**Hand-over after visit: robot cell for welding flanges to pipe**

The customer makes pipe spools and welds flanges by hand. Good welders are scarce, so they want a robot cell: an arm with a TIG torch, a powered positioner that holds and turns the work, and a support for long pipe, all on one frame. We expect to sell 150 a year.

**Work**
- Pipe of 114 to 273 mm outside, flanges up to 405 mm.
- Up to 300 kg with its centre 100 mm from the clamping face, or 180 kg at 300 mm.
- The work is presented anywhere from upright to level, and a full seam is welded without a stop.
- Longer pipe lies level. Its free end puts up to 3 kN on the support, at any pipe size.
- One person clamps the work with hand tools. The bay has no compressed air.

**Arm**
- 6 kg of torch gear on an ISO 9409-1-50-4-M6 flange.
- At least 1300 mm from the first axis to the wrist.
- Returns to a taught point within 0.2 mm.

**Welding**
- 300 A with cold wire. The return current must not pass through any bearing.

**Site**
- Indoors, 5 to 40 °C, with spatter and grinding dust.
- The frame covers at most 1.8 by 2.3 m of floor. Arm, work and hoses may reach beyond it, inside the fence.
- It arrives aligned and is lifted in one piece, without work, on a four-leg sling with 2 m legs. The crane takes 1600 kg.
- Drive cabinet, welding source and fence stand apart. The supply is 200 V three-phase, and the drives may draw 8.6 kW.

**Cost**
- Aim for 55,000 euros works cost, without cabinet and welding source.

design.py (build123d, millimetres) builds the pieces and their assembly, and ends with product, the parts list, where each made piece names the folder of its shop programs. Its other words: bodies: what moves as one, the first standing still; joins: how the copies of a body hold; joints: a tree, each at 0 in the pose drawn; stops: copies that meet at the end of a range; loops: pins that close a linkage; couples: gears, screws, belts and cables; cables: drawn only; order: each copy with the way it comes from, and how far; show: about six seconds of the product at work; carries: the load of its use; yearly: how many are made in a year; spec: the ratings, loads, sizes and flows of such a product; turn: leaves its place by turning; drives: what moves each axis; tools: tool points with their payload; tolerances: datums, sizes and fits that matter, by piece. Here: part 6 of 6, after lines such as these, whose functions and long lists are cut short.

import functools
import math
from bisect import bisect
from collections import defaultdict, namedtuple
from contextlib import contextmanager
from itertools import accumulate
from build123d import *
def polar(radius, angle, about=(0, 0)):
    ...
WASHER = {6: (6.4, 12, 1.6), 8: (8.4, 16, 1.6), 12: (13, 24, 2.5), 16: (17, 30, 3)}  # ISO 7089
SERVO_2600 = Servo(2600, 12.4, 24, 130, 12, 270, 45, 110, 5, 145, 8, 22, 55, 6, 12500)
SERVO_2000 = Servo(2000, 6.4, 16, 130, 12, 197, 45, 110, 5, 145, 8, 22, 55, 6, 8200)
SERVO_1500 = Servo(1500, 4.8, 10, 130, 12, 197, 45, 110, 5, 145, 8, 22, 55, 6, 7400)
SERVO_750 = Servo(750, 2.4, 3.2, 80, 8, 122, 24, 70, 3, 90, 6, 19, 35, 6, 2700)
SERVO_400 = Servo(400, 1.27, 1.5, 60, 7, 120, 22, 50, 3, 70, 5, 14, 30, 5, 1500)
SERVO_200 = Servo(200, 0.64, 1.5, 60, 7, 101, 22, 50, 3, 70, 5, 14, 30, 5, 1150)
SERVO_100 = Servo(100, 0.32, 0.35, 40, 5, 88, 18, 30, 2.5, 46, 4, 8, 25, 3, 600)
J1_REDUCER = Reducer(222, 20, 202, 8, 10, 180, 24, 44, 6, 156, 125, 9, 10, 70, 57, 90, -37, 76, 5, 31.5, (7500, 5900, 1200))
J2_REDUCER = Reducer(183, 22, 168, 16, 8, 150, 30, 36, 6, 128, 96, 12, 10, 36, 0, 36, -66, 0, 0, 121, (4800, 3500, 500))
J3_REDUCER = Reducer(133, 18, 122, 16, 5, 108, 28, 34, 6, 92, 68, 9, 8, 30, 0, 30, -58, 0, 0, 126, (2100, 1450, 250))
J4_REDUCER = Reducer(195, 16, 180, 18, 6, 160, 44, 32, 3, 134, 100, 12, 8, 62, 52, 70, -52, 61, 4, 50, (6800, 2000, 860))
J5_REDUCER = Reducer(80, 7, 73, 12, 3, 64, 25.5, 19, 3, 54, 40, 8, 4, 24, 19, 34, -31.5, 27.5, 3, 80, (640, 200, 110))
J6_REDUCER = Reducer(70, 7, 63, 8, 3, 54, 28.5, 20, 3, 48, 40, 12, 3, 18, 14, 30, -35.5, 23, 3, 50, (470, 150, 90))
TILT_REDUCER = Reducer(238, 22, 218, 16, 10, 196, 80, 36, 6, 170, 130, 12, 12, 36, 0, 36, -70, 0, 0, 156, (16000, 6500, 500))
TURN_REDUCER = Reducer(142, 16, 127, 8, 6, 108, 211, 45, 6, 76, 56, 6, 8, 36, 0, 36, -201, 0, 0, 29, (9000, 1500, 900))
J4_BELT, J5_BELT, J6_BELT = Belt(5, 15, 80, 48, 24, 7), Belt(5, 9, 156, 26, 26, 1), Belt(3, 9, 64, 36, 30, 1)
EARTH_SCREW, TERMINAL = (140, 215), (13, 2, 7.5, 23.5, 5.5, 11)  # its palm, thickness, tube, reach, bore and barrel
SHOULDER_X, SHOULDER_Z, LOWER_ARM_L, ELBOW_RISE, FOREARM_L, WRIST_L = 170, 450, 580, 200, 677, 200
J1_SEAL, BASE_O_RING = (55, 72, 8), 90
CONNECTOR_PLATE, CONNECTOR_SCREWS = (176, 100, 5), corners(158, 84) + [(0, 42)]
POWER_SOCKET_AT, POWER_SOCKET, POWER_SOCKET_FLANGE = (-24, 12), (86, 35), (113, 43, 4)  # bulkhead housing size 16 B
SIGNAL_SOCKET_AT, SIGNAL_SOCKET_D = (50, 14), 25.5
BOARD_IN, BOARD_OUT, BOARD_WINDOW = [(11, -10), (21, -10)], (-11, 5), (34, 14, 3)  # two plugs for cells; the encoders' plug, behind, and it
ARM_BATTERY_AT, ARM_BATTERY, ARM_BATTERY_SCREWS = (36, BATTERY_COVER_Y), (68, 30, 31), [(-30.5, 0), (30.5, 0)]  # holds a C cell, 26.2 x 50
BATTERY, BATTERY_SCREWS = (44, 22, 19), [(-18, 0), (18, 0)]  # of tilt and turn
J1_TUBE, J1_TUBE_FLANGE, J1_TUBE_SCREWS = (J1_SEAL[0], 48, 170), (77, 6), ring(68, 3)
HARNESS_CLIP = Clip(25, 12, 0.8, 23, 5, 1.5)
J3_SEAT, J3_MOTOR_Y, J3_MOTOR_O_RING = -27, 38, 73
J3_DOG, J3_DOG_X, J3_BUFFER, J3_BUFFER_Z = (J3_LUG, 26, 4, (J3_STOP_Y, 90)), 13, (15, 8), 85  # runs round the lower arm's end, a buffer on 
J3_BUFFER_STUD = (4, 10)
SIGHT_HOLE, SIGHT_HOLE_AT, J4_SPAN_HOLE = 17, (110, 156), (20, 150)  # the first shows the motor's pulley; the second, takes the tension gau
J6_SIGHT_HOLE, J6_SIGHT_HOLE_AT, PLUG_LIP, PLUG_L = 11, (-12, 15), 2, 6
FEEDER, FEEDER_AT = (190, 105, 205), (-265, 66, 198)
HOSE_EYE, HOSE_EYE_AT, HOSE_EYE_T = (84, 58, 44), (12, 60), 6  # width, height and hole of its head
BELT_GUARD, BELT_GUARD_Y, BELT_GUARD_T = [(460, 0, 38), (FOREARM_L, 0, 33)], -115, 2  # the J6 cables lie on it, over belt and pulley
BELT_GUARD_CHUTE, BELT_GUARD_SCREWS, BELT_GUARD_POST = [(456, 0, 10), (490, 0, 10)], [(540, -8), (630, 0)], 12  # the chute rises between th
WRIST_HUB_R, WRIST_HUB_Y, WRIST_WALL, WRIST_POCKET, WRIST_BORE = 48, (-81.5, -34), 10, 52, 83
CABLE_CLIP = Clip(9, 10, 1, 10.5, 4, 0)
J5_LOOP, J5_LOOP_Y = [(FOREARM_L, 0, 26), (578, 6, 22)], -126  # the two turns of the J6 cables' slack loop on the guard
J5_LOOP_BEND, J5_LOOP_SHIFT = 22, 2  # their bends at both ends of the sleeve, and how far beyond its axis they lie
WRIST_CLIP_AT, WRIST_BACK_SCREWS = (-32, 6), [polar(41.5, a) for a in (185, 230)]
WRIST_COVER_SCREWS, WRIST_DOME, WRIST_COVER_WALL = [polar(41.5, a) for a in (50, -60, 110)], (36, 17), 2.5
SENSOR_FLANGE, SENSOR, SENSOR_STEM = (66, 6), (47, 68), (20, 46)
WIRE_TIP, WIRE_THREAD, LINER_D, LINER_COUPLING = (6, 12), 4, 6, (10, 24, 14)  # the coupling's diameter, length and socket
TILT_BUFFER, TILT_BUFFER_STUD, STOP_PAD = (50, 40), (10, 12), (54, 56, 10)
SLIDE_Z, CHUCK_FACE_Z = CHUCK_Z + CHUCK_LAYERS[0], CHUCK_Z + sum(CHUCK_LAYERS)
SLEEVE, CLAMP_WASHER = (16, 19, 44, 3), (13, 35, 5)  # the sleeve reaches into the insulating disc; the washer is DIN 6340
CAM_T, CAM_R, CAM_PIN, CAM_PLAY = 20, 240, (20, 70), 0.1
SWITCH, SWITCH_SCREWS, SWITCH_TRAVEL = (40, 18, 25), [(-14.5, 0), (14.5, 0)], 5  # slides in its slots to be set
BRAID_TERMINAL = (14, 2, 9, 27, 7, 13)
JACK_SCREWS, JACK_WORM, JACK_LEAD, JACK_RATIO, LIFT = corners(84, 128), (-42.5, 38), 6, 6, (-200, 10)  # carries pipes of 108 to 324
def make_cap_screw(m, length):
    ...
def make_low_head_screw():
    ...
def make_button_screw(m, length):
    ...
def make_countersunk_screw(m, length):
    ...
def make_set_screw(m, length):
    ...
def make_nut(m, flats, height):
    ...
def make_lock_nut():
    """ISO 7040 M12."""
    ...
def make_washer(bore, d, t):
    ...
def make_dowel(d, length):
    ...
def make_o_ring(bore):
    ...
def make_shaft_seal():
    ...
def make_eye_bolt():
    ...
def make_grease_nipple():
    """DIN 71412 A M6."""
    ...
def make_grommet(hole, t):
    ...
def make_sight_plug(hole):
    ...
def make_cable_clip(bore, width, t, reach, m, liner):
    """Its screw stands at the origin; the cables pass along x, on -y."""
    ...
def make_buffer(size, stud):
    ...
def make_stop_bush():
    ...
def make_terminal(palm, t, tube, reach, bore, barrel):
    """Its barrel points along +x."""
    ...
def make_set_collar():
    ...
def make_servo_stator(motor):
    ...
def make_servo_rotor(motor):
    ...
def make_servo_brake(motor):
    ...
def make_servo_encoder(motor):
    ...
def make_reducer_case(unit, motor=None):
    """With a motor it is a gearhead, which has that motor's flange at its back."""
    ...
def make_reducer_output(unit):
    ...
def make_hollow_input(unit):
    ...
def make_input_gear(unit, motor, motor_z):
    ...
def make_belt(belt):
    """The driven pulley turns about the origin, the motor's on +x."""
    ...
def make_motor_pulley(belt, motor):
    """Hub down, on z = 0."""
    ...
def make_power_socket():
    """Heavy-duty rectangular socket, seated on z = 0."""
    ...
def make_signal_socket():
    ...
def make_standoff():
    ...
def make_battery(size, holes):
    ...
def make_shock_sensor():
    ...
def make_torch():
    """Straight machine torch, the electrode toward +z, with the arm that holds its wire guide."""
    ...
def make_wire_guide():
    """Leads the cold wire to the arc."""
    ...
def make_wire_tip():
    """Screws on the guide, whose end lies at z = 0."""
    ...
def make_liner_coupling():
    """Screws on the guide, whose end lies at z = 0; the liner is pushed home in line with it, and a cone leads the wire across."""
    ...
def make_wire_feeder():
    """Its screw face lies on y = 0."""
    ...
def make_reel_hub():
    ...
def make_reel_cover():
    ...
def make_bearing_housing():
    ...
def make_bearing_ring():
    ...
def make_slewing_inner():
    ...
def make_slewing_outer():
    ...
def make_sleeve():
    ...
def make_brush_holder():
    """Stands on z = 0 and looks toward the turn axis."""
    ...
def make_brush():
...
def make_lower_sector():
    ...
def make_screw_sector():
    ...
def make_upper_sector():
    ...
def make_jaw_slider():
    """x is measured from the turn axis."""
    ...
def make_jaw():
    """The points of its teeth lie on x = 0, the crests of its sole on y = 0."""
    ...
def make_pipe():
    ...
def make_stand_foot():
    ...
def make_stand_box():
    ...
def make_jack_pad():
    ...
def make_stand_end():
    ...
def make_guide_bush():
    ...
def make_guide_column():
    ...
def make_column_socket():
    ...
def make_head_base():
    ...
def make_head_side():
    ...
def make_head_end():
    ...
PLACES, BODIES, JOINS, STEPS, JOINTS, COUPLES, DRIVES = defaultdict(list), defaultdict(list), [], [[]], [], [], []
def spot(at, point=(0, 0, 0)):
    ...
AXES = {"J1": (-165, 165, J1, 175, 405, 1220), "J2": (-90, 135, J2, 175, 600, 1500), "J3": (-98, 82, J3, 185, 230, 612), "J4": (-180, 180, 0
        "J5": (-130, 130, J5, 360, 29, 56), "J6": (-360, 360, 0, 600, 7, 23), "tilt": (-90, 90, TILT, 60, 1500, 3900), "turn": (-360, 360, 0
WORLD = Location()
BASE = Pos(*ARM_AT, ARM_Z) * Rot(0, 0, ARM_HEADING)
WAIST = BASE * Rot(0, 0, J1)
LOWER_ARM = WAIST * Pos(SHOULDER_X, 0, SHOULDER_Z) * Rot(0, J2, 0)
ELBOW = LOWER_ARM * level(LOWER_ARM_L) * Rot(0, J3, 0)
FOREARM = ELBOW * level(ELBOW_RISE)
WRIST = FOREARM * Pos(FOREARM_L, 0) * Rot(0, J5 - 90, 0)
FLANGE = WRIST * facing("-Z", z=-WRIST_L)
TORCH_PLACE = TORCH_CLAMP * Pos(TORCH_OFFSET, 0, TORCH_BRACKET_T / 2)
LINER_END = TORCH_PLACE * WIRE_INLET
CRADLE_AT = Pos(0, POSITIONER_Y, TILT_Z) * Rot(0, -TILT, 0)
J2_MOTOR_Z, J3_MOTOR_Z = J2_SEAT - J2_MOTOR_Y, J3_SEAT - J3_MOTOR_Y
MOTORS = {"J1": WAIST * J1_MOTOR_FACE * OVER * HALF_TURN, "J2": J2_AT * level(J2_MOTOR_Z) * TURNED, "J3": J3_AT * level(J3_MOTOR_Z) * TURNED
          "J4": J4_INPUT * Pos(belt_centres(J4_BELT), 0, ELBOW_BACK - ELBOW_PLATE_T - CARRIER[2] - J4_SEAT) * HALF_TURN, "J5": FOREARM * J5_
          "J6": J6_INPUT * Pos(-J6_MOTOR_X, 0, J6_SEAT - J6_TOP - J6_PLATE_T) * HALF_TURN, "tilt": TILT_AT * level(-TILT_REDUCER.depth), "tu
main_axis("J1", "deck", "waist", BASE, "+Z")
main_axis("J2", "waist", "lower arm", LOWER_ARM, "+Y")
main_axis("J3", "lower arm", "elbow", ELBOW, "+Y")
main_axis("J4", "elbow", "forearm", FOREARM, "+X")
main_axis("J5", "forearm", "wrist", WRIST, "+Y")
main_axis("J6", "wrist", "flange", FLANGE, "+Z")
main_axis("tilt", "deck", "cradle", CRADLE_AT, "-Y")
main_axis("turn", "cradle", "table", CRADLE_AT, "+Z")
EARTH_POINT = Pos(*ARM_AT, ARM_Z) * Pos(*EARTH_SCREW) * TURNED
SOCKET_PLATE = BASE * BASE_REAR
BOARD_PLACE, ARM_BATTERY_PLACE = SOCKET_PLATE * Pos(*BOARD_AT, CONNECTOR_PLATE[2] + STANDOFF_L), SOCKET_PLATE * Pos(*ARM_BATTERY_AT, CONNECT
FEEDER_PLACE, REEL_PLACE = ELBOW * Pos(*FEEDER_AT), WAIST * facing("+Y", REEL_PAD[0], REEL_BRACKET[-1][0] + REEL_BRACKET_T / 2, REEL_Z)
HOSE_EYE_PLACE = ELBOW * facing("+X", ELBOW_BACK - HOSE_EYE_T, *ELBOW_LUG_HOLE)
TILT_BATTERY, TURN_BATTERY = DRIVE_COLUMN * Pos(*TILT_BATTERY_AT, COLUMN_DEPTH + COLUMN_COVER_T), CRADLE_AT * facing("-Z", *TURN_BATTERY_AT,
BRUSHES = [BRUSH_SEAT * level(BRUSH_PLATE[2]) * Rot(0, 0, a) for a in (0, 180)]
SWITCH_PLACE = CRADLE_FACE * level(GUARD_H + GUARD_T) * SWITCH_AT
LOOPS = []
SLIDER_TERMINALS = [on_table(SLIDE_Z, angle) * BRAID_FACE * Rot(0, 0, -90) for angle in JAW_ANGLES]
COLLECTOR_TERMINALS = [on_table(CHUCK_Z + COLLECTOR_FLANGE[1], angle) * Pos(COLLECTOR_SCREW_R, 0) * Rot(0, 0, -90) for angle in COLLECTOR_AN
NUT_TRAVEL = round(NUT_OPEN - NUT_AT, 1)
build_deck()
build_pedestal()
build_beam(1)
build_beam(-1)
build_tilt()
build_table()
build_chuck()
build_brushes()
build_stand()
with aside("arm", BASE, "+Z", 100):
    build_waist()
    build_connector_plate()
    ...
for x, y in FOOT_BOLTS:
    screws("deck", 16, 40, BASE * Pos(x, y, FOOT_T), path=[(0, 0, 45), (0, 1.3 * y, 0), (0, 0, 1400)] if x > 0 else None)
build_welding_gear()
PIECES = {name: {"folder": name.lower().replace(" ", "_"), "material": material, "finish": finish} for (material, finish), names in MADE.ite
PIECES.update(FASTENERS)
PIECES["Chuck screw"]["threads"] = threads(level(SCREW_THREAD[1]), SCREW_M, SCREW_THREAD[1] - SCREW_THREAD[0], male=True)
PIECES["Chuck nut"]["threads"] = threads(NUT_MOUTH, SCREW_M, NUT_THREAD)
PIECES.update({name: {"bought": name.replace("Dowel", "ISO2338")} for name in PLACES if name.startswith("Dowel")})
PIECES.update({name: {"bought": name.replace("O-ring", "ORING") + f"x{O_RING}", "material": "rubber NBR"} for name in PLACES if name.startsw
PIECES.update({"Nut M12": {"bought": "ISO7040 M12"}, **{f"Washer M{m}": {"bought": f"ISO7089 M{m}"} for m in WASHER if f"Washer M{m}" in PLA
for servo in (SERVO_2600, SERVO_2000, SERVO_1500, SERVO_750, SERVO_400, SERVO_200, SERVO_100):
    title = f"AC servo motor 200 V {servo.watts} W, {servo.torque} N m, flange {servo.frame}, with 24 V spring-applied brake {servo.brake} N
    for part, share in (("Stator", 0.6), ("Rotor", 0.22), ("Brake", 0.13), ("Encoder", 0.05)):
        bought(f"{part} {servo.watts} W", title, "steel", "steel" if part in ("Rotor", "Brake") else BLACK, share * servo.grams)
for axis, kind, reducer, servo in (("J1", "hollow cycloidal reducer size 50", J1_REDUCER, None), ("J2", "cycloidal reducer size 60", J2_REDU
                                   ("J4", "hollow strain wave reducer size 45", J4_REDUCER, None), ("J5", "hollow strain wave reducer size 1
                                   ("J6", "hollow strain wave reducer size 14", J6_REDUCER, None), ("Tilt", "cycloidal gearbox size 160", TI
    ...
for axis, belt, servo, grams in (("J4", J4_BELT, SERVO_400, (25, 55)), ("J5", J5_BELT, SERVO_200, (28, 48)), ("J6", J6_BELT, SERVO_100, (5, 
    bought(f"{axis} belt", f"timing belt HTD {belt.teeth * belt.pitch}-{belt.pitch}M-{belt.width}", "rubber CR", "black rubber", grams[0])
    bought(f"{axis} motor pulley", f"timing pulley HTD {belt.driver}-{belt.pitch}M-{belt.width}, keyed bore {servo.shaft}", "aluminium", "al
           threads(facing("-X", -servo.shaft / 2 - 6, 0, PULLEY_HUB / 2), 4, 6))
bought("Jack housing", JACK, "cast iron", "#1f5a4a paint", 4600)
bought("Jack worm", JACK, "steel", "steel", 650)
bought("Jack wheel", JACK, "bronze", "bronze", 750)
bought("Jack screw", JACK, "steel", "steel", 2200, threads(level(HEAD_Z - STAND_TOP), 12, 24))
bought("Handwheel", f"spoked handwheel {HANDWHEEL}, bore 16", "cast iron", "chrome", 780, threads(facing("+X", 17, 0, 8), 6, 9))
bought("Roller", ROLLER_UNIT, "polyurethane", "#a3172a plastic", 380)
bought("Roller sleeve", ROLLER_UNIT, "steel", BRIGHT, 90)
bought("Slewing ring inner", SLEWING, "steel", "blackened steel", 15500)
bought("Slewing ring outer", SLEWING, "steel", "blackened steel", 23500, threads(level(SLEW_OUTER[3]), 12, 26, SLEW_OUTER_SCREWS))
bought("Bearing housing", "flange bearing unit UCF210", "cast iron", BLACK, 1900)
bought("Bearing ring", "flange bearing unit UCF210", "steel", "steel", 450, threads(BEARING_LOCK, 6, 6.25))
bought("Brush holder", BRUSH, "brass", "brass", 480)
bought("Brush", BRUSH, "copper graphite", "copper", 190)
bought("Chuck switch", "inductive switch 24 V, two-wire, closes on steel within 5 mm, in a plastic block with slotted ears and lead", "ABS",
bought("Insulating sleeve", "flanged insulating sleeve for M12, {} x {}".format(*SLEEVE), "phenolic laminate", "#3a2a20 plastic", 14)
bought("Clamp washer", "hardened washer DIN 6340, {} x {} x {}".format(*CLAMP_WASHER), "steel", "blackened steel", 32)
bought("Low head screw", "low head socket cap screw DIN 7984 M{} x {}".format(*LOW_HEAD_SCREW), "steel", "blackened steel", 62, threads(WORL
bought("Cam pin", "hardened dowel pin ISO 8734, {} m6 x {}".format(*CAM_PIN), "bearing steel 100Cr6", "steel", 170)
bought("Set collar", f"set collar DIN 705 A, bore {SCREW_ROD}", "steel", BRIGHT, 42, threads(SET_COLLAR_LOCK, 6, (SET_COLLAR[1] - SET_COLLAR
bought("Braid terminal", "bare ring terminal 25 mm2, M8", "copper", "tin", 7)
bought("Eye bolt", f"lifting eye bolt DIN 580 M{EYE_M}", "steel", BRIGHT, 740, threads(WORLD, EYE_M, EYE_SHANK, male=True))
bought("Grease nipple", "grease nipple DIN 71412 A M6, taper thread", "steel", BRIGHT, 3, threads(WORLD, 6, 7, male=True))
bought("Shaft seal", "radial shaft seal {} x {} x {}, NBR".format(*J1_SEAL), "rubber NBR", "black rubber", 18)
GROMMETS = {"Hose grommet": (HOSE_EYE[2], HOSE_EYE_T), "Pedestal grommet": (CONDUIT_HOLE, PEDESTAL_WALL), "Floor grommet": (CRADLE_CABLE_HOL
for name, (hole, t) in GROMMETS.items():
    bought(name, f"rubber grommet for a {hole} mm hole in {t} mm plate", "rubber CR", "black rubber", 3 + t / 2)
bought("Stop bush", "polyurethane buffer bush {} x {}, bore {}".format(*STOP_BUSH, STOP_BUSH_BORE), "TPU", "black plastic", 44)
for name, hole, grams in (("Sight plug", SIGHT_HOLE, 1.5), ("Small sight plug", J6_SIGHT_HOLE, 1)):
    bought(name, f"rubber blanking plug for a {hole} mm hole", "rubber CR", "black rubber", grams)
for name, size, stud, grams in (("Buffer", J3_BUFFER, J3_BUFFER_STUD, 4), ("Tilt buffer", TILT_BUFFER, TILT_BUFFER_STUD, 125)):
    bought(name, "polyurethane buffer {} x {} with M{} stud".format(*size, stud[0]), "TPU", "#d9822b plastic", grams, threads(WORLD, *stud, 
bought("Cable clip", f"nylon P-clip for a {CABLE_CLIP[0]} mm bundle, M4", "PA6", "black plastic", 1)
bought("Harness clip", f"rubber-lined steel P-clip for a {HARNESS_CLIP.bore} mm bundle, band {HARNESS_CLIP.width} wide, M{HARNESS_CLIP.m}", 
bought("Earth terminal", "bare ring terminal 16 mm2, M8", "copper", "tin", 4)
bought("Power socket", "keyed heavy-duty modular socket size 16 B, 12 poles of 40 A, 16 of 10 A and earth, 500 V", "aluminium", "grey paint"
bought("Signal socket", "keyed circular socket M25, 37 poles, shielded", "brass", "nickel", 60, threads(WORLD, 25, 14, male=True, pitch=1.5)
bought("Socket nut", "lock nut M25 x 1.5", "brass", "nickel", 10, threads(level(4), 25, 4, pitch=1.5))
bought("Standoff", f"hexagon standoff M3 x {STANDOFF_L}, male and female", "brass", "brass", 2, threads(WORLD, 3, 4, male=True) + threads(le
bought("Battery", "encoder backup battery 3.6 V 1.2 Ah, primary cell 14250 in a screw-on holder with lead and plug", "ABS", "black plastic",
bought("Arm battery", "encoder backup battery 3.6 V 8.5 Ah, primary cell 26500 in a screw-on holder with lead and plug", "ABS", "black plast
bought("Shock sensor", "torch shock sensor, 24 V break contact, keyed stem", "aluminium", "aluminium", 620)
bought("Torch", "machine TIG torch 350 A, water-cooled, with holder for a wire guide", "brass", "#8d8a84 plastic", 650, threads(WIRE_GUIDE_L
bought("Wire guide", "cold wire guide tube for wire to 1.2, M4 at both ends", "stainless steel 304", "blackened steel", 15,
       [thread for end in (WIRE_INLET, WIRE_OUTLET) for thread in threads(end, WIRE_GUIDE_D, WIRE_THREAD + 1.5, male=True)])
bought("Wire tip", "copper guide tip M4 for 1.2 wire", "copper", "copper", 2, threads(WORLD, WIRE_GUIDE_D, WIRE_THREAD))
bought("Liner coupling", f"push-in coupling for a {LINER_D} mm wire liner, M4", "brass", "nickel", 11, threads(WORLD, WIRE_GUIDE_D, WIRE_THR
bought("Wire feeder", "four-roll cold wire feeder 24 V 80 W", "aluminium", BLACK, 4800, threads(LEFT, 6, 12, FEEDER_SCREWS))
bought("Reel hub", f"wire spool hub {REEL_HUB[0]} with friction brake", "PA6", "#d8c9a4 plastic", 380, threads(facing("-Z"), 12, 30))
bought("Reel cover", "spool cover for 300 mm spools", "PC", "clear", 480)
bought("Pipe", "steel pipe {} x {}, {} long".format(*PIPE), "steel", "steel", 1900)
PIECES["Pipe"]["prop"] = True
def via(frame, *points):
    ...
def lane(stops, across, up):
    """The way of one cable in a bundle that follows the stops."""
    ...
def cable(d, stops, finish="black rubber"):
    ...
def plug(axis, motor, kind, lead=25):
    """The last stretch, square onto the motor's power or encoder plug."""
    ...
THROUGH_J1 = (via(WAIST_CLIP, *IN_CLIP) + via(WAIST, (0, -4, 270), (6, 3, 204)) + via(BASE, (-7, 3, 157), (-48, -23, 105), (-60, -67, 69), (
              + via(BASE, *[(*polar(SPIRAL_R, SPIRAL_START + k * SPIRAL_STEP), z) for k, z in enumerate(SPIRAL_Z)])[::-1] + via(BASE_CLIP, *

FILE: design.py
TO_SOCKETS = {"power": via(BASE, (-119, 33, 53), (-143, -28, 53)), "encoder": via(BASE, (-127, 32, 51), (-142, 28, 48), (-158, 30, 45))}
TO_ELBOW = (via(WAIST, (2, -7, 393), (3, -24, 411), (4, -52, 415), (8, -92, 393), (24, -138, 342), (72, -200, 308), (140, -216, 320), (165, -238, 400))
            + via(LOWER_ARM, (-8, -234, 55), (0, -208, 116), (0, -168, 152), (0, -143, 205), (0, -137, 320), (0, -130, 385), (0, -104, 434), (-22, -58, 448), (-95, -48, 440), (-185, -48, 462)))
TO_FOREARM = (via(ELBOW, (-232, -36, -5), (-205, -10, 112), (-120, 0, 190), (-45, 0, ELBOW_RISE), (20, 0, ELBOW_RISE))
              + via(FOREARM, (110, 0, 0), (190, -16, 16), (265, -34, 36), (300, -38, 42)))
HARNESS = TO_ELBOW + TO_FOREARM + via(FOREARM, (340, -46, 50), (395, -48, 44))
AT_WAIST, AT_ELBOW, IN_FOREARM = accumulate(map(len, (TO_ELBOW, TO_FOREARM)), initial=0)

SOCKETS = {"power": (*POWER_SOCKET_AT, CONNECTOR_PLATE[2] - 16), "encoder": (*SIGNAL_SOCKET_AT, CONNECTOR_PLATE[2] - 14)}


def arm_cable(d, kind, pin, in_clip, in_arm, reach, branch):
    """in_clip, in_arm: its lanes in the bundle through J1, and from the waist on."""
    x, y, z = SOCKETS[kind]
    x, y = (x + 9 * pin, y) if kind == "power" else polar(7, 60 * pin, (x, y))
    return cable(d, via(SOCKET_PLATE, (x, y, z), (x, y, z - 20)) + lane(THROUGH_J1 + TO_SOCKETS[kind], *in_clip)[::-1] + lane(HARNESS, *in_arm)[:reach] + branch)


def to_wrist(side):
    """Up the chute to the clip on the belt guard, round the axis and back in a slack, greased U-loop, and through the sleeve to the clip on the wrist link.
    Both clips are shut with J5 at zero. side: from the middle of the pair."""
    (x, z), lift, reach, bend = BELT_GUARD_SCREWS[0], CABLE_CLIP.bore / 2 + CABLE_CLIP.t, CABLE_CLIP.reach, J5_LOOP_BEND
    link_y, quarter = WRIST_HUB_Y[1] + WRIST_COVER_WALL + lift, [polar(bend, a, (J5_LOOP_SHIFT - bend, -bend)) for a in range(0, 91, 15)]
    on_guard = [(x + s, BELT_GUARD_Y - BELT_GUARD_T - lift, z - reach) for s in (-8, 0, 6)]
    on_link = [(WRIST_CLIP_AT[0] + s, link_y, WRIST_CLIP_AT[1] - reach) for s in (6, -5)]
    to_loop = [(440, -54, 20), (458, -74, 3), (466, -98, 0), (486, -118, -4), (508, -123, -14), *on_guard, (575, -124, -27.5), (590, -125, -28)]
    turns = [polar(r + side, start + a, centre) for (*centre, r), start in zip(J5_LOOP, (-90, 90)) for a in (0, 3, *range(15, 180, 15), 177, 180)]
    in_forearm = ([(x, y, z - side) for x, y, z in to_loop] + [(x, J5_LOOP_Y, z) for x, z in turns] + [(FOREARM_L - 1.5 * bend, J5_LOOP_Y, -1 - side)]
                  + [(FOREARM_L + x, J5_LOOP_Y - y, -side) for x, y in quarter[::-1]] + [(FOREARM_L + J5_LOOP_SHIFT - side, (J5_LOOP_Y + link_y) / 2, 0)])
    in_wrist = [(x, link_y + y, (x - J5_LOOP_SHIFT) / 6) for x, y in quarter] + on_link
    return via(FOREARM, *in_forearm) + via(WRIST, *[(x, y, z + side) for x, y, z in in_wrist])


def battery_leads(axis, motor, battery, *way):
    """Two cores from a battery to the back-up pins in that encoder's plug."""
    return [cable(1.5, via(battery, (4 * s, 0, BATTERY[2]), (4 * s, 0, BATTERY[2] + 20)) + lane(via(MOTORS[axis], *way) + plug(axis, motor, "encoder"), 7, s), finish)
            for s, finish in ((-1, "red rubber"), (1, "black rubber"))]


def braid(slider, collector):
    reach, z = BRAID_TERMINAL[3], BRAID_TERMINAL[2] / 2
    return cable(4, via(slider, (reach, 0, z), (reach + 20, -2, z + 4), (reach + 33, -18, z + 6)) + via(collector, (reach + 10, 8, z), (reach, 0, z)), "copper")


RETURN = (via(CRADLE_AT, (120, -110, 1), (235, -118, 2), (283, -120, -30), (290, -120, -62))
          + via(WORLD, (212, 392, 760), (256, 370, 532), (303, 330, 363), (345, 300, 130), (352, 240, 20), (306, 250, 12), (280, 420, 12), (262, 1000, 12), (258, 1500, 12)))
TO_CABINET = via(WORLD, (300, 1610, 14), (485, 1642, 14), (663, 1705, 14), (748, 1802, 14))
TURN_LOOP = via(WORLD, (215, 190, 250), (300, 250, 160), (290, 420, 70), (262, 600, 30), (275, 720, 5), (361, 748, 5), (453, 702, 5), (479, 593, 5), (435, 481, 5), (352, 441, 5), (290, 481, 5))
OVER_DECK = via(WORLD, (10, 1270, 420), (60, 1380, 150), (170, 1480, 112), (240, 1530, 104), (285, 1580, 40))

# Supply, all from the cabinet, which stands apart; its stop buttons and the shock sensor open a two-channel circuit that drops the drivers' contactors and the brake rail.
#   200 V three-phase, 25 A breaker: one servo driver an axis. Rated / peak A: J1, turn 8.4 / 25; J2 11 / 33; J3 4.6 / 14; J4 2.8 / 8.5; J5 1.6 / 5; J6 1.1 / 3.3; tilt 14 / 42.
#   24 V, 10 A fuse: eight brakes (0.3 to 1 A, a pair in each power cable, switched by that axis' driver), wire feeder 3.3 A, shock sensor 20 mA, chuck switch 10 mA by a pair of its own in turn's encoder cable.
#   5 V, 2 A: eight encoders, a shielded cable each to their driver. 3.6 V: the battery board keeps the arm's six counting, through a 50 mA fuse; tilt and turn have a battery each.
#   Welding source, 350 A: torch lead with gas and water; back through jaws, sliders, three 25 mm2 braids, collector, two brushes and two 35 mm2 cables.
# Each power cable has three phases, earth and the brake's pair: 2.5 mm2 for tilt, 1.5 for J1, J2 and turn, 0.75 for J3, 0.5 and 0.34 for the wrist.
# In the power socket the phases of J1 to J4 have the 40 A poles; J5, J6, feeder and brakes, on a common return, take 15 of the 10 A poles.
# Its earth pole bonds the arm; pedestal, deck, positioner and stand, bolted on bare faces, share a 16 mm2 earth cable.
CABLES = [
    arm_cable(9, "power", -3, (6.4, -4.7), (-14, 0), AT_WAIST, via(WAIST, (-8, 32, 425), (-40, 92, 452), (-80, 122, 452)) + plug("J1", SERVO_1500, "power")),
    arm_cable(5, "encoder", 0, (1.3, -9.9), (-10, -13), AT_WAIST, via(WAIST, (-8, 14, 440), (-35, 80, 502), (-85, 104, 505)) + plug("J1", SERVO_1500, "encoder")),
    arm_cable(9, "power", -2, (6.3, 4.8), (0, -15), AT_WAIST, via(WAIST, (12, 25, 410), (28, 100, 445)) + plug("J2", SERVO_2000, "power")),
    arm_cable(5, "encoder", 1, (1.4, 9.9), (11, -13), AT_WAIST, via(WAIST, (26, 30, 400), (34, 95, 425), (22, 150, 440)) + plug("J2", SERVO_2000, "encoder")),
    arm_cable(7, "power", -1, (-7.3, 5.1), (-7, -7), AT_ELBOW, via(ELBOW, (-225, 10, -62), (-190, 75, -25), (-120, 92, -4)) + plug("J3", SERVO_750, "power")),
    arm_cable(5, "encoder", 2, (-1.3, 5.6), (7, -7), AT_ELBOW, via(ELBOW, (-238, 20, -68), (-200, 100, -30), (-120, 122, -4)) + plug("J3", SERVO_750, "encoder")),
    arm_cable(6, "power", 0, (-7.7, -5.4), (-6.5, 6.5), AT_ELBOW + 1, via(ELBOW, (-200, 10, 55), (-135, 36, 52)) + plug("J4", SERVO_400, "power")),
    arm_cable(5, "encoder", 3, (-0.6, -5.2), (6.5, 6.5), AT_ELBOW + 1, via(ELBOW, (-212, 14, 48), (-165, 36, 48)) + plug("J4", SERVO_400, "encoder")),
    arm_cable(5, "power", 1, (-3.7, -9.3), (0, 5.5), IN_FOREARM - 2, via(FOREARM, (262, -26, 4)) + plug("J5", SERVO_200, "power", 14)),
    arm_cable(4, "encoder", 4, (-3.8, 9.4), (0, -5.5), IN_FOREARM - 2, via(FOREARM, (262, -2, 4)) + plug("J5", SERVO_200, "encoder", 14)),
    arm_cable(5, "power", 2, (-10, -0.3), (-3, 0), None, to_wrist(2) + via(WRIST, (-51, -27, -7), (-59, -27.5, -20), (-56, -27.5, -36)) + via(MOTORS["J6"], (0, 27, -0.8 * 70))),
    arm_cable(4, "encoder", 5, (-4.8, 0), (3, 0), None, to_wrist(-2.5) + via(WRIST, (-43.5, -25, -11)) + via(MOTORS["J6"], (0, 21.6, -79))),
    arm_cable(6, "power", 3, (0.3, 0.3), (11, 0), AT_ELBOW, via(ELBOW, (-255, 20, -85), (-250, 115, -45), (-218, 144, 10)) + via(FEEDER_PLACE, (50, FEEDER[1] - 25, -150), (50, FEEDER[1] - 25, -120.5))),
    *[cable(1.5, via(ARM_BATTERY_PLACE, (7.5 - ARM_BATTERY[0] / 2, -10, 26 - 2 * s), (-ARM_BATTERY[0] / 2 - 2, -10, 28 - 2 * s))
            + via(BOARD_PLACE, (BOARD_IN[1][0] + 2 + s, BOARD_IN[1][1], 16 - 1.5 * s), (BOARD_IN[1][0] + s, BOARD_IN[1][1], 8)), finish) for s, finish in ((-1, "red rubber"), (1, "black rubber"))],
    cable(5, via(BOARD_PLACE, (*BOARD_OUT, -5.7), (*BOARD_OUT, -25)) + via(SOCKET_PLATE, (-30, -18, -36), (2, -2, -50), (40, 4, -50), (*SIGNAL_SOCKET_AT, -30), SOCKETS["encoder"]), "grey rubber"),
    # torch lead: current, gas and water in one conduit, simplified; its spare lies behind the pedestal, behind the elbow and before the wrist
    cable(24, via(WORLD, (-330, 1690, 12), (-330, 1672, 105), (-360, 1610, 150), (-470, 1570, 170), (-600, 1600, 185), (-650, 1760, 130), (-610, 1950, 60), (-480, 1960, 90), (-410, 1720, 260),
                  (-350, 1480, 300), (-365, 1350, 312), (-440, 1320, 314), (-660, 1320, 314), (-765, 1315, 325), (-806, 1290, 450))
          + via(WAIST, (71, -242, 78), (118, -250, 279), (128, -280, 418)) + via(LOWER_ARM, (-80, -272, 82), (-120, -240, 165), (-135, -178, 280), (-210, -150, 410))
          + via(ELBOW, (-370, -150, -40), (-500, -150, 110), (-470, -110, 290), (-300, -50, 378), (-140, -10, 380)) + via(HOSE_EYE_PLACE, (*HOSE_EYE_AT, -30), (*HOSE_EYE_AT, 40))
          + via(FOREARM, (170, 42, 116), (300, 84, 10), (470, 92, -62), (620, 94, -78)) + via(WRIST, (90, 100, -91), (195, 102, -112), (246, 38, -148), (175, -28, -160), (62, -50, -190))
          + via(TORCH_PLACE, (0, 0, -80), (0, 0, -42)), "#4a4642 rubber"),
    # shock sensor
    cable(5, via(WORLD, (-350, 1690, 3), (-350, 1675, 120), (-372, 1628, 172), (-470, 1590, 190), (-590, 1615, 205), (-634, 1760, 146), (-600, 1940, 78), (-490, 1950, 108), (-425, 1712, 276),
                 (-370, 1480, 290), (-382, 1355, 296), (-440, 1320, 299), (-660, 1320, 299), (-800, 1315, 275), (-830, 1290, 450))
          + via(WAIST, (80, -270, 100), (135, -275, 300)) + via(LOWER_ARM, (0, -232, 120), (66, -186, 222), (78, -130, 236), (48, -64, 273), (0, -20, 338), (-190, -75, 420))
          + via(ELBOW, (-380, -132, -45), (-515, -132, 110), (-482, -94, 298), (-305, -34, 388), (-140, 6, 384))
          + via(HOSE_EYE_PLACE, (HOSE_EYE_AT[0] + 15, HOSE_EYE_AT[1], -30), (HOSE_EYE_AT[0] + 15, HOSE_EYE_AT[1], 40))
          + via(FOREARM, (170, 60, 116), (300, 102, 10), (470, 108, -66)) + via(WRIST, (-45, 90, -130), (-130, 60, -200)) + via(FLANGE, (-90, -60, 62), (-25, -58, 76), (0, -SENSOR[0] / 2 - 12, 76), (0, -SENSOR[0] / 2, 76))),
    # wire liners: reel to feeder, bowed to the rear; feeder to torch
    cable(8, via(WAIST, (-90, 222, 716), (-190, 168, 756), (-450, 84, 812), (-650, 13, 900), (-590, 3, 1000), (-330, 42, 1000), (-110, 84, 1012))
          + via(FEEDER_PLACE, (-34, FEEDER[1] / 2, -150), (-30, FEEDER[1] / 2, -110.5))),
    cable(LINER_D, via(FEEDER_PLACE, (111, FEEDER[1] / 2, 40), (160, FEEDER[1] / 2, 42)) + via(FOREARM, (110, 124, 36), (300, 116, -4), (470, 112, -42), (630, 112, -60))
          + via(WRIST, (150, 121, -90), (300, 110, -130), (345, 35, -160), (250, -45, -165), (130, -82, -168), (62, -90, -198)) + via(LINER_END, (0, 0, 40), (0, 0, 22), (0, 0, LINER_COUPLING[1] - LINER_COUPLING[2] - WIRE_THREAD)), "grey rubber"),
    # the frame's protective earth
    cable(7, via(EARTH_POINT, (TERMINAL[3], 0, TERMINAL[2] / 2), (TERMINAL[3] + 25, 0, 0)) + via(WORLD, (-408, 1625, 520), (-400, 1665, 200), (-392, 1690, 30), (-385, 1730, 4)), "#7fa81e rubber"),
    # positioner
    cable(13, plug("tilt", SERVO_2600, "power", 40)[::-1] + lane(OVER_DECK + TO_CABINET, 0, 0)),
    cable(6, plug("tilt", SERVO_2600, "encoder", 40)[::-1] + lane(OVER_DECK + TO_CABINET, 0, 10)),
    cable(9, plug("turn", SERVO_1500, "power")[::-1] + TURN_LOOP + via(WORLD, (240, 600, 30), (275, 1000, 5), (275, 1500, 5)) + lane(TO_CABINET, 12, 0)),
    cable(6, plug("turn", SERVO_1500, "encoder")[::-1] + [(body, point + Vector(0, 0, 9)) for body, point in TURN_LOOP]
          + via(WORLD, (246, 600, 48), (286, 831, 4), (325, 921, 4), (402, 1039, 4), (406, 1209, 4), (338, 1371, 4), (292, 1450, 4), (295, 1530, 4)) + lane(TO_CABINET, -11, 0)),
    *battery_leads("tilt", SERVO_2600, TILT_BATTERY, (26, 112, -130), (26, 108, -220)),
    *battery_leads("turn", SERVO_1500, TURN_BATTERY, (62, 108, 10), (28, 108, -135)),
    # chuck switch: over the cradle's edge to the turn motor's encoder plug
    cable(3, via(SWITCH_PLACE, (0, SWITCH[1] / 2, 8), (0, 24, 8))
          + via(CRADLE_AT, (-352, -160, 108), (-384, -160, 78), (-395, -150, 30), (-395, -135, -30), (-372, -115, -110), (-325, -98, -220))
          + via(MOTORS["turn"], (45, 112, -120), (11, 88.7, -174.5), (11, 63.7, -174.5))),
    # welding return
    *map(braid, SLIDER_TERMINALS, COLLECTOR_TERMINALS),
    cable(11, via(BRUSHES[0], (104, 0, 19), (126, 0, 19)) + via(CRADLE_AT, (28, -162, -1), (72, -135, 1)) + lane(RETURN + TO_CABINET, 0, 5.6)),
    cable(11, via(BRUSHES[1], (104, 0, 19), (126, 0, 19)) + via(CRADLE_AT, (36, 162, -1), (74, 120, 1), (74, -50, 1), (88, -100, 1)) + lane(RETURN + TO_CABINET, 0, -5.6)),
]

ABOVE_SEAM, ON_SEAM = (-13, -16.5, 57.5, 32.5, -43.5, 45), (-10, -7, 59.5, 41.5, -53.5, 45)  # J1 to J6 for a girth weld on the level pipe


def copies(name, part):
    return [at * part for at in PLACES[name]]


if __name__ == "__main__":
    assembly = Compound(children=[
        *copies("Side rail", make_side_rail()),  # Side rail
        *copies("Cross member", make_cross_member()),  # Cross member
        *copies("Pedestal bar", make_pedestal_bar()),  # Pedestal bar
        *copies("Bolt pad", make_bolt_pad()),  # Bolt pad
        *copies("Front panel", make_front_panel()),  # Front panel
        *copies("Left panel", make_left_panel()),  # Left panel
        *copies("Middle panel", make_middle_panel()),  # Middle panel
        *copies("Third panel", make_third_panel()),  # Third panel
        *copies("Rear panel", make_rear_panel()),  # Rear panel
        *copies("Stand pad", make_stand_pad()),  # Stand pad
        *copies("Eye pad", make_eye_pad()),  # Eye pad
        *copies("Eye bolt", make_eye_bolt()),  # Eye bolt
        *copies("Pedestal foot", make_pedestal_foot()),  # Pedestal foot
        *copies("Pedestal column", make_pedestal_column()),  # Pedestal column
        *copies("Pedestal gusset", make_pedestal_gusset()),  # Pedestal gusset
        *copies("Pedestal neck", make_pedestal_neck()),  # Pedestal neck
        *copies("Pedestal top", make_pedestal_top()),  # Pedestal top
        *copies("Pedestal grommet", make_grommet(*GROMMETS["Pedestal grommet"])),  # Pedestal grommet
        *copies("Earth terminal", make_terminal(*TERMINAL)),  # Earth terminal
        *copies("Beam tube", make_beam_tube()),  # Beam tube
        *copies("Beam plate", make_beam_plate()),  # Beam plate
        *copies("Beam bracket", make_beam_bracket()),  # Beam bracket
        *copies("Beam gusset", make_beam_gusset()),  # Beam gusset
        *copies("Column shim", make_column_shim()),  # Column shim
        *copies("Column foot", make_column_foot()),  # Column foot
        *copies("Drive wall", make_drive_wall()),  # Drive wall
        *copies("Column wrap", make_column_wrap()),  # Column wrap
        *copies("Column frame", make_column_frame()),  # Column frame
        *copies("Column gusset", make_column_gusset()),  # Column gusset
        *copies("Tilt stop", make_tilt_stop()),  # Tilt stop
        *copies("Tilt buffer", make_buffer(TILT_BUFFER, TILT_BUFFER_STUD)),  # Tilt buffer
        *copies("Cradle floor", make_cradle_floor()),  # Cradle floor
        *copies("Idle side", make_idle_side()),  # Idle side
        *copies("Drive side", make_drive_side()),  # Drive side
        *copies("Cradle end", make_cradle_end()),  # Cradle end
        *copies("Cradle rib", make_cradle_rib()),  # Cradle rib
        *copies("Cradle top", make_cradle_top()),  # Cradle top
        *copies("Floor grommet", make_grommet(*GROMMETS["Floor grommet"])),  # Floor grommet
        *copies("Hatch cover", make_hatch_cover()),  # Hatch cover
        *copies("Trunnion", make_trunnion()),  # Trunnion
        *copies("Tilt reducer case", make_reducer_case(TILT_REDUCER, SERVO_2600)),  # Tilt reducer case
        *copies("Tilt reducer output", make_reducer_output(TILT_REDUCER)),  # Tilt reducer output
        *copies("Tilt reducer input", make_input_gear(TILT_REDUCER, SERVO_2600, -TILT_REDUCER.depth)),  # Tilt reducer input
        *copies("Drive bar", make_drive_bar()),  # Drive bar
        *copies("Stop pad", make_stop_pad()),  # Stop pad
        *copies("Stator 2600 W", make_servo_stator(SERVO_2600)),  # Stator 2600 W
        *copies("Rotor 2600 W", make_servo_rotor(SERVO_2600)),  # Rotor 2600 W
        *copies("Brake 2600 W", make_servo_brake(SERVO_2600)),  # Brake 2600 W
        *copies("Encoder 2600 W", make_servo_encoder(SERVO_2600)),  # Encoder 2600 W
        *copies("Drive cover", make_drive_cover()),  # Drive cover
        *copies("Idle wall", make_idle_wall()),  # Idle wall
        *copies("Bearing housing", make_bearing_housing()),  # Bearing housing
        *copies("Bearing ring", make_bearing_ring()),  # Bearing ring
        *copies("Idle cover", make_idle_cover()),  # Idle cover
        *copies("Nameplate", make_nameplate()),  # Nameplate
        *copies("Turn reducer case", make_reducer_case(TURN_REDUCER, SERVO_1500)),  # Turn reducer case
        *copies("Turn reducer output", make_reducer_output(TURN_REDUCER)),  # Turn reducer output
        *copies("Turn reducer input", make_input_gear(TURN_REDUCER, SERVO_1500, -TURN_REDUCER.depth)),  # Turn reducer input
        *copies("Stator 1500 W", make_servo_stator(SERVO_1500)),  # Stator 1500 W
        *copies("Rotor 1500 W", make_servo_rotor(SERVO_1500)),  # Rotor 1500 W
        *copies("Brake 1500 W", make_servo_brake(SERVO_1500)),  # Brake 1500 W
        *copies("Encoder 1500 W", make_servo_encoder(SERVO_1500)),  # Encoder 1500 W
        *copies("Slewing ring inner", make_slewing_inner()),  # Slewing ring inner
        *copies("Slewing ring outer", make_slewing_outer()),  # Slewing ring outer
        *copies("Turn pinion", make_turn_pinion()),  # Turn pinion
        *copies("Brush plate", make_brush_plate()),  # Brush plate
        *copies("Brush holder", make_brush_holder()),  # Brush holder
        *copies("Brush", make_brush()),  # Brush
        *copies("Guard band", make_guard_band()),  # Guard band
        *copies("Guard ring", make_guard_ring()),  # Guard ring
        *copies("Guard tab", make_guard_tab()),  # Guard tab
        *copies("Chuck switch", make_chuck_switch()),  # Chuck switch
        *copies("Table disc", make_table_disc()),  # Table disc
        *copies("Insulating disc", make_insulating_disc()),  # Insulating disc
        *copies("Chuck hub", make_chuck_hub()),  # Chuck hub
        *copies("Collector", make_collector()),  # Collector
        *copies("Cam ring", make_cam_ring()),  # Cam ring
        *copies("Chuck screw", make_chuck_screw()),  # Chuck screw
        *copies("Chuck nut", make_chuck_nut()),  # Chuck nut
        *copies("Thrust block", make_thrust_block()),  # Thrust block
        *copies("Set collar", make_set_collar()),  # Set collar
        *copies("Centring bush", make_centring_bush()),  # Centring bush
        *copies("Cam pin", make_dowel(*CAM_PIN)),  # Cam pin
        *copies("Braid terminal", make_terminal(*BRAID_TERMINAL)),  # Braid terminal
        *copies("Clamp washer", make_washer(*CLAMP_WASHER)),  # Clamp washer
        *copies("Screw sector", make_screw_sector()),  # Screw sector
        *copies("Chuck plate", make_chuck_plate()),  # Chuck plate
        *copies("Jaw slider", make_jaw_slider()),  # Jaw slider
        *copies("Lower sector", make_lower_sector()),  # Lower sector
        *copies("Upper sector", make_upper_sector()),  # Upper sector
        *copies("Insulating sleeve", make_sleeve()),  # Insulating sleeve
        *copies("Jaw", make_jaw()),  # Jaw
        *copies("Pipe", make_pipe()),  # Pipe
        *copies("Stand box", make_stand_box()),  # Stand box
        *copies("Jack pad", make_jack_pad()),  # Jack pad
        *copies("Stand foot", make_stand_foot()),  # Stand foot
        *copies("Stand end", make_stand_end()),  # Stand end
        *copies("Guide bush", make_guide_bush()),  # Guide bush
        *copies("Jack housing", make_jack_housing()),  # Jack housing
        *copies("Jack worm", make_jack_worm()),  # Jack worm
        *copies("Jack wheel", make_jack_wheel()),  # Jack wheel
        *copies("Jack screw", make_jack_screw()),  # Jack screw
        *copies("Handwheel", make_handwheel()),  # Handwheel
        *copies("Head base", make_head_base()),  # Head base
        *copies("Head side", make_head_side()),  # Head side
        *copies("Head end", make_head_end()),  # Head end
        *copies("Column socket", make_column_socket()),  # Column socket
        *copies("Guide column", make_guide_column()),  # Guide column
        *copies("Roller sleeve", make_roller_sleeve()),  # Roller sleeve
        *copies("Roller", make_roller()),  # Roller
        *copies("Waist", make_waist()),  # Waist
        *copies("J1 reducer case", make_reducer_case(J1_REDUCER)),  # J1 reducer case
        *copies("J1 reducer output", make_reducer_output(J1_REDUCER)),  # J1 reducer output
        *copies("J1 reducer input", make_hollow_input(J1_REDUCER)),  # J1 reducer input
        *copies("J1 wheel", make_j1_wheel()),  # J1 wheel
        *copies("Base", make_base()),  # Base
        *copies("Shaft seal", make_shaft_seal()),  # Shaft seal
        *copies("Stop bush", make_stop_bush()),  # Stop bush
        *copies("Stop sleeve", make_stop_sleeve()),  # Stop sleeve
        *copies("J1 cable tube", make_j1_cable_tube()),  # J1 cable tube
        *copies("Waist stay", make_waist_stay()),  # Waist stay
        *copies("Base stay", make_base_stay()),  # Base stay
        *copies("Harness clip", make_cable_clip(*HARNESS_CLIP)),  # Harness clip
        *copies("J1 pinion", make_j1_pinion()),  # J1 pinion
        *copies("Connector plate", make_connector_plate()),  # Connector plate
        *copies("Power socket", make_power_socket()),  # Power socket
        *copies("Signal socket", make_signal_socket()),  # Signal socket
        *copies("Socket nut", make_nut(25, 30, 4)),  # Socket nut
        *copies("Battery", make_battery(BATTERY, BATTERY_SCREWS)),  # Battery
        *copies("Arm battery", make_battery(ARM_BATTERY, ARM_BATTERY_SCREWS)),  # Arm battery
        *copies("Battery cover", make_battery_cover()),  # Battery cover
        *copies("Standoff", make_standoff()),  # Standoff
        *copies("Battery board", make_battery_board()),  # Battery board
        *copies("J2 reducer case", make_reducer_case(J2_REDUCER)),  # J2 reducer case
        *copies("J2 reducer output", make_reducer_output(J2_REDUCER)),  # J2 reducer output
        *copies("J2 reducer input", make_input_gear(J2_REDUCER, SERVO_2000, J2_MOTOR_Z)),  # J2 reducer input
        *copies("Stator 2000 W", make_servo_stator(SERVO_2000)),  # Stator 2000 W
        *copies("Rotor 2000 W", make_servo_rotor(SERVO_2000)),  # Rotor 2000 W
        *copies("Brake 2000 W", make_servo_brake(SERVO_2000)),  # Brake 2000 W
        *copies("Encoder 2000 W", make_servo_encoder(SERVO_2000)),  # Encoder 2000 W
        *copies("Grease nipple", make_grease_nipple()),  # Grease nipple
        *copies("Lower arm", make_lower_arm()),  # Lower arm
        *copies("Elbow", make_elbow()),  # Elbow
        *copies("J3 reducer case", make_reducer_case(J3_REDUCER)),  # J3 reducer case
        *copies("J3 reducer output", make_reducer_output(J3_REDUCER)),  # J3 reducer output
        *copies("J3 reducer input", make_input_gear(J3_REDUCER, SERVO_750, J3_MOTOR_Z)),  # J3 reducer input
        *copies("Stator 750 W", make_servo_stator(SERVO_750)),  # Stator 750 W
        *copies("Rotor 750 W", make_servo_rotor(SERVO_750)),  # Rotor 750 W
        *copies("Brake 750 W", make_servo_brake(SERVO_750)),  # Brake 750 W
        *copies("Encoder 750 W", make_servo_encoder(SERVO_750)),  # Encoder 750 W
        *copies("J4 reducer case", make_reducer_case(J4_REDUCER)),  # J4 reducer case
        *copies("J4 reducer output", make_reducer_output(J4_REDUCER)),  # J4 reducer output
        *copies("J4 reducer input", make_hollow_input(J4_REDUCER)),  # J4 reducer input
        *copies("J4 driven pulley", make_j4_driven_pulley()),  # J4 driven pulley
        *copies("J4 belt", make_belt(J4_BELT)),  # J4 belt
        *copies("Elbow plate", make_elbow_plate()),  # Elbow plate
        *copies("Motor carrier", make_motor_carrier()),  # Motor carrier
        *copies("Stator 400 W", make_servo_stator(SERVO_400)),  # Stator 400 W
        *copies("Rotor 400 W", make_servo_rotor(SERVO_400)),  # Rotor 400 W
        *copies("Brake 400 W", make_servo_brake(SERVO_400)),  # Brake 400 W
        *copies("Encoder 400 W", make_servo_encoder(SERVO_400)),  # Encoder 400 W
        *copies("J4 motor pulley", make_motor_pulley(J4_BELT, SERVO_400)),  # J4 motor pulley
        *copies("J4 cable tube", make_j4_cable_tube()),  # J4 cable tube
        *copies("Shoulder cover", make_shoulder_cover()),  # Shoulder cover
        *copies("Elbow cover", make_elbow_cover()),  # Elbow cover
        *copies("Buffer", make_buffer(J3_BUFFER, J3_BUFFER_STUD)),  # Buffer
        *copies("Forearm adapter", make_forearm_adapter()),  # Forearm adapter
        *copies("Sight plug", make_sight_plug(SIGHT_HOLE)),  # Sight plug
        *copies("Small sight plug", make_sight_plug(J6_SIGHT_HOLE)),  # Small sight plug
        *copies("Forearm", make_forearm()),  # Forearm
        *copies("J5 reducer case", make_reducer_case(J5_REDUCER)),  # J5 reducer case
        *copies("J5 reducer output", make_reducer_output(J5_REDUCER)),  # J5 reducer output
        *copies("J5 reducer input", make_hollow_input(J5_REDUCER)),  # J5 reducer input
        *copies("J5 driven pulley", make_j5_driven_pulley()),  # J5 driven pulley
        *copies("Stator 200 W", make_servo_stator(SERVO_200)),  # Stator 200 W
        *copies("Rotor 200 W", make_servo_rotor(SERVO_200)),  # Rotor 200 W
        *copies("Brake 200 W", make_servo_brake(SERVO_200)),  # Brake 200 W
        *copies("Encoder 200 W", make_servo_encoder(SERVO_200)),  # Encoder 200 W
        *copies("J5 belt", make_belt(J5_BELT)),  # J5 belt
        *copies("J5 motor pulley", make_motor_pulley(J5_BELT, SERVO_200)),  # J5 motor pulley
        *copies("Belt guard", make_belt_guard()),  # Belt guard
        *copies("Cable clip", make_cable_clip(*CABLE_CLIP)),  # Cable clip
        *copies("Forearm cover", make_forearm_cover()),  # Forearm cover
        *copies("Wrist link", make_wrist_link()),  # Wrist link
        *copies("J5 cable sleeve", make_j5_cable_sleeve()),  # J5 cable sleeve
        *copies("Twist housing", make_twist_housing()),  # Twist housing

        *copies("J6 reducer case", make_reducer_case(J6_REDUCER)),  # J6 reducer case
        *copies("J6 reducer output", make_reducer_output(J6_REDUCER)),  # J6 reducer output
        *copies("J6 reducer input", make_hollow_input(J6_REDUCER)),  # J6 reducer input
        *copies("J6 driven pulley", make_j6_driven_pulley()),  # J6 driven pulley
        *copies("J6 belt", make_belt(J6_BELT)),  # J6 belt
        *copies("Twist plate", make_twist_plate()),  # Twist plate
        *copies("Stator 100 W", make_servo_stator(SERVO_100)),  # Stator 100 W
        *copies("Rotor 100 W", make_servo_rotor(SERVO_100)),  # Rotor 100 W
        *copies("Brake 100 W", make_servo_brake(SERVO_100)),  # Brake 100 W
        *copies("Encoder 100 W", make_servo_encoder(SERVO_100)),  # Encoder 100 W
        *copies("J6 motor pulley", make_motor_pulley(J6_BELT, SERVO_100)),  # J6 motor pulley
        *copies("Tool flange", make_tool_flange()),  # Tool flange
        *copies("Wrist cover", make_wrist_cover()),  # Wrist cover
        *copies("Wrist cover back", make_wrist_cover_back()),  # Wrist cover back
        *copies("Torch insulator", make_torch_insulator()),  # Torch insulator
        *copies("Shock sensor", make_shock_sensor()),  # Shock sensor
        *copies("Torch", make_torch()),  # Torch
        *copies("Torch bracket", make_torch_bracket()),  # Torch bracket
        *copies("Wire guide", make_wire_guide()),  # Wire guide
        *copies("Wire tip", make_wire_tip()),  # Wire tip
        *copies("Liner coupling", make_liner_coupling()),  # Liner coupling
        *copies("Hose eye", make_hose_eye()),  # Hose eye
        *copies("Hose grommet", make_grommet(*GROMMETS["Hose grommet"])),  # Hose grommet
        *copies("Feeder bracket", make_feeder_bracket()),  # Feeder bracket
        *copies("Wire feeder", make_wire_feeder()),  # Wire feeder
        *copies("Reel bracket", make_reel_bracket()),  # Reel bracket
        *copies("Reel cover", make_reel_cover()),  # Reel cover
        *copies("Reel hub", make_reel_hub()),  # Reel hub
        *copies("Button screw M3x6", make_button_screw(3, 6)),  # Button screw M3x6
        *copies("Button screw M3x8", make_button_screw(3, 8)),  # Button screw M3x8
        *copies("Button screw M4x8", make_button_screw(4, 8)),  # Button screw M4x8
        *copies("Button screw M4x10", make_button_screw(4, 10)),  # Button screw M4x10
        *copies("Button screw M4x12 with thread lock", make_button_screw(4, 12)),  # Button screw M4x12 with thread lock
        *copies("Button screw M5x12", make_button_screw(5, 12)),  # Button screw M5x12
        *copies("Button screw M6x12", make_button_screw(6, 12)),  # Button screw M6x12
        *copies("Countersunk screw M8x30 with thread lock", make_countersunk_screw(8, 30)),  # Countersunk screw M8x30 with thread lock
        *copies("Dowel 4x12", make_dowel(4, 12)),  # Dowel 4x12
        *copies("Dowel 6x12", make_dowel(6, 12)),  # Dowel 6x12
        *copies("Dowel 6x16", make_dowel(6, 16)),  # Dowel 6x16
        *copies("Dowel 10x36", make_dowel(10, 36)),  # Dowel 10x36
        *copies("Dowel 10x50", make_dowel(10, 50)),  # Dowel 10x50
        *copies("Dowel 12x30", make_dowel(12, 30)),  # Dowel 12x30
        *copies("Dowel 16x70", make_dowel(16, 70)),  # Dowel 16x70
        *copies("Low head screw", make_low_head_screw()),  # Low head screw
        *copies("Nut M12", make_lock_nut()),  # Nut M12
        *copies("O-ring 55", make_o_ring(J1_TUBE[0])),  # O-ring 55
        *copies("O-ring 73", make_o_ring(J3_MOTOR_O_RING)),  # O-ring 73
        *copies("O-ring 90", make_o_ring(BASE_O_RING)),  # O-ring 90
        *copies("O-ring 108", make_o_ring(J3_REDUCER.body)),  # O-ring 108
        *copies("O-ring 110", make_o_ring(SERVO_1500.pilot)),  # O-ring 110
        *copies("O-ring 150", make_o_ring(J2_REDUCER.body)),  # O-ring 150
        *copies("O-ring 180", make_o_ring(J1_REDUCER.body)),  # O-ring 180
        *copies("Screw M3x6", make_cap_screw(3, 6)),  # Screw M3x6
        *copies("Screw M3x12", make_cap_screw(3, 12)),  # Screw M3x12
        *copies("Screw M3x12 with thread lock", make_cap_screw(3, 12)),  # Screw M3x12 with thread lock
        *copies("Screw M3x16 with thread lock", make_cap_screw(3, 16)),  # Screw M3x16 with thread lock
        *copies("Screw M4x8", make_cap_screw(4, 8)),  # Screw M4x8
        *copies("Screw M4x8 with thread lock", make_cap_screw(4, 8)),  # Screw M4x8 with thread lock
        *copies("Screw M4x10", make_cap_screw(4, 10)),  # Screw M4x10
        *copies("Screw M4x12", make_cap_screw(4, 12)),  # Screw M4x12
        *copies("Screw M4x16", make_cap_screw(4, 16)),  # Screw M4x16
        *copies("Screw M4x16 with thread lock", make_cap_screw(4, 16)),  # Screw M4x16 with thread lock
        *copies("Screw M4x20", make_cap_screw(4, 20)),  # Screw M4x20
        *copies("Screw M4x30 with thread lock", make_cap_screw(4, 30)),  # Screw M4x30 with thread lock
        *copies("Screw M5x8 with thread lock", make_cap_screw(5, 8)),  # Screw M5x8 with thread lock
        *copies("Screw M5x12", make_cap_screw(5, 12)),  # Screw M5x12
        *copies("Screw M5x16", make_cap_screw(5, 16)),  # Screw M5x16
        *copies("Screw M5x20", make_cap_screw(5, 20)),  # Screw M5x20
        *copies("Screw M5x25", make_cap_screw(5, 25)),  # Screw M5x25
        *copies("Screw M5x25 with thread lock", make_cap_screw(5, 25)),  # Screw M5x25 with thread lock
        *copies("Screw M6x12", make_cap_screw(6, 12)),  # Screw M6x12
        *copies("Screw M6x16", make_cap_screw(6, 16)),  # Screw M6x16
        *copies("Screw M6x20", make_cap_screw(6, 20)),  # Screw M6x20
        *copies("Screw M6x25", make_cap_screw(6, 25)),  # Screw M6x25
        *copies("Screw M6x30", make_cap_screw(6, 30)),  # Screw M6x30
        *copies("Screw M6x35", make_cap_screw(6, 35)),  # Screw M6x35
        *copies("Screw M8x16", make_cap_screw(8, 16)),  # Screw M8x16
        *copies("Screw M8x16 with thread lock", make_cap_screw(8, 16)),  # Screw M8x16 with thread lock
        *copies("Screw M8x25", make_cap_screw(8, 25)),  # Screw M8x25
        *copies("Screw M8x25 with thread lock", make_cap_screw(8, 25)),  # Screw M8x25 with thread lock
        *copies("Screw M8x35", make_cap_screw(8, 35)),  # Screw M8x35
        *copies("Screw M8x45 with thread lock", make_cap_screw(8, 45)),  # Screw M8x45 with thread lock
        *copies("Screw M10x20 with thread lock", make_cap_screw(10, 20)),  # Screw M10x20 with thread lock
        *copies("Screw M10x30", make_cap_screw(10, 30)),  # Screw M10x30
        *copies("Screw M10x35", make_cap_screw(10, 35)),  # Screw M10x35
        *copies("Screw M10x40", make_cap_screw(10, 40)),  # Screw M10x40
        *copies("Screw M10x55", make_cap_screw(10, 55)),  # Screw M10x55
        *copies("Screw M12x25", make_cap_screw(12, 25)),  # Screw M12x25
        *copies("Screw M12x25 with thread lock", make_cap_screw(12, 25)),  # Screw M12x25 with thread lock
        *copies("Screw M12x35", make_cap_screw(12, 35)),  # Screw M12x35
        *copies("Screw M12x45", make_cap_screw(12, 45)),  # Screw M12x45
        *copies("Screw M12x45 with thread lock", make_cap_screw(12, 45)),  # Screw M12x45 with thread lock
        *copies("Screw M12x50", make_cap_screw(12, 50)),  # Screw M12x50
        *copies("Screw M12x110", make_cap_screw(12, 110)),  # Screw M12x110
        *copies("Screw M16x40", make_cap_screw(16, 40)),  # Screw M16x40
        *copies("Screw M16x45", make_cap_screw(16, 45)),  # Screw M16x45
        *copies("Screw M16x80", make_cap_screw(16, 80)),  # Screw M16x80
        *copies("Screw M16x80 with thread lock", make_cap_screw(16, 80)),  # Screw M16x80 with thread lock
        *copies("Set screw M3x4", make_set_screw(3, 4)),  # Set screw M3x4
        *copies("Set screw M4x6 with thread lock", make_set_screw(4, 6)),  # Set screw M4x6 with thread lock
        *copies("Set screw M6x6 with thread lock", make_set_screw(6, 6)),  # Set screw M6x6 with thread lock
        *copies("Set screw M6x8 with thread lock", make_set_screw(6, 8)),  # Set screw M6x8 with thread lock
        *copies("Set screw M6x10 with thread lock", make_set_screw(6, 10)),  # Set screw M6x10 with thread lock
        *copies("Washer M6", make_washer(*WASHER[6])),  # Washer M6
        *copies("Washer M12", make_washer(*WASHER[12])),  # Washer M12
        *copies("Washer M16", make_washer(*WASHER[16])),  # Washer M16
    ])

product = {
    "name": "Pipe welding robot cell",
    "yearly": 150,
    "pieces": PIECES,
    "bodies": {"deck": BODIES["deck"], **BODIES},
    "joins": JOINS,
    "joints": JOINTS,
    "couples": COUPLES,
    "loops": LOOPS,
    "stops": [{"joint": "chuck nut", "at": 0, "between": ["Jaw-1", "Pipe-1"]}, {"joint": "chuck nut", "at": NUT_TRAVEL, "between": ["Cam ring-1", "Chuck nut-1"]},
              *[{"joint": "lift", "at": z, "between": ["Jack screw-1", "Jack housing-1"]} for z in LIFT]],
    "drives": DRIVES,
    # The tilt drive carries 300 kg with its centre 100 from the chuck's face, 180 kg at 300; longer pipes lie level, on the stand.
    # 80 N m on the chuck screw gives 7.5 kN a jaw, with friction 0.15 from screw to slider and the jaws set to the nearest tooth, so that they shut within 1 of where they stand here.
    # Their hardened points bite into raw pipe (gripping coefficient 0.45): 10 kN against pulling out, or 545 N m on the 108 pipe and 1100 on one of 219.
    "tools": [{"on": "Tool flange-1", "at": spot(FLANGE), "payload_kg": 6}, {"on": "Chuck plate-1", "at": spot(CRADLE_AT, (0, 0, CHUCK_FACE_Z + 100)), "payload_kg": 300}],
    "cables": CABLES,
    "order": STEPS[0],
    "show": [{"move": {"tilt": 32, "turn": -20, **dict(zip(AXES, ABOVE_SEAM))}, "seconds": 1.5}, {"move": dict(zip(AXES, ON_SEAM)), "seconds": 0.7},
             {"move": {"turn": 350}, "seconds": 3, "steady": True}, {"move": dict(zip(AXES, ABOVE_SEAM)), "seconds": 0.5}, {"move": dict.fromkeys(list(AXES)[:7], 0), "seconds": 1.3}],
    "carries": [{"on": ["Roller-2", "Roller-3"], "newtons": 3000}],
    "tolerances": {"together": [["Beam plate", "Column foot"], ["Pedestal bar", "Pedestal foot"], ["Chuck plate", "Chuck hub"],
                                *[["Chuck plate", f"{kind} sector"] for kind in ("Lower", "Screw", "Upper")]]},
    "spec": {"grams": 1380000, "volts": 200, "watts": 8600, "mates": [["Tool flange-1", "PCD 50"]]},  # mass: estimated
}
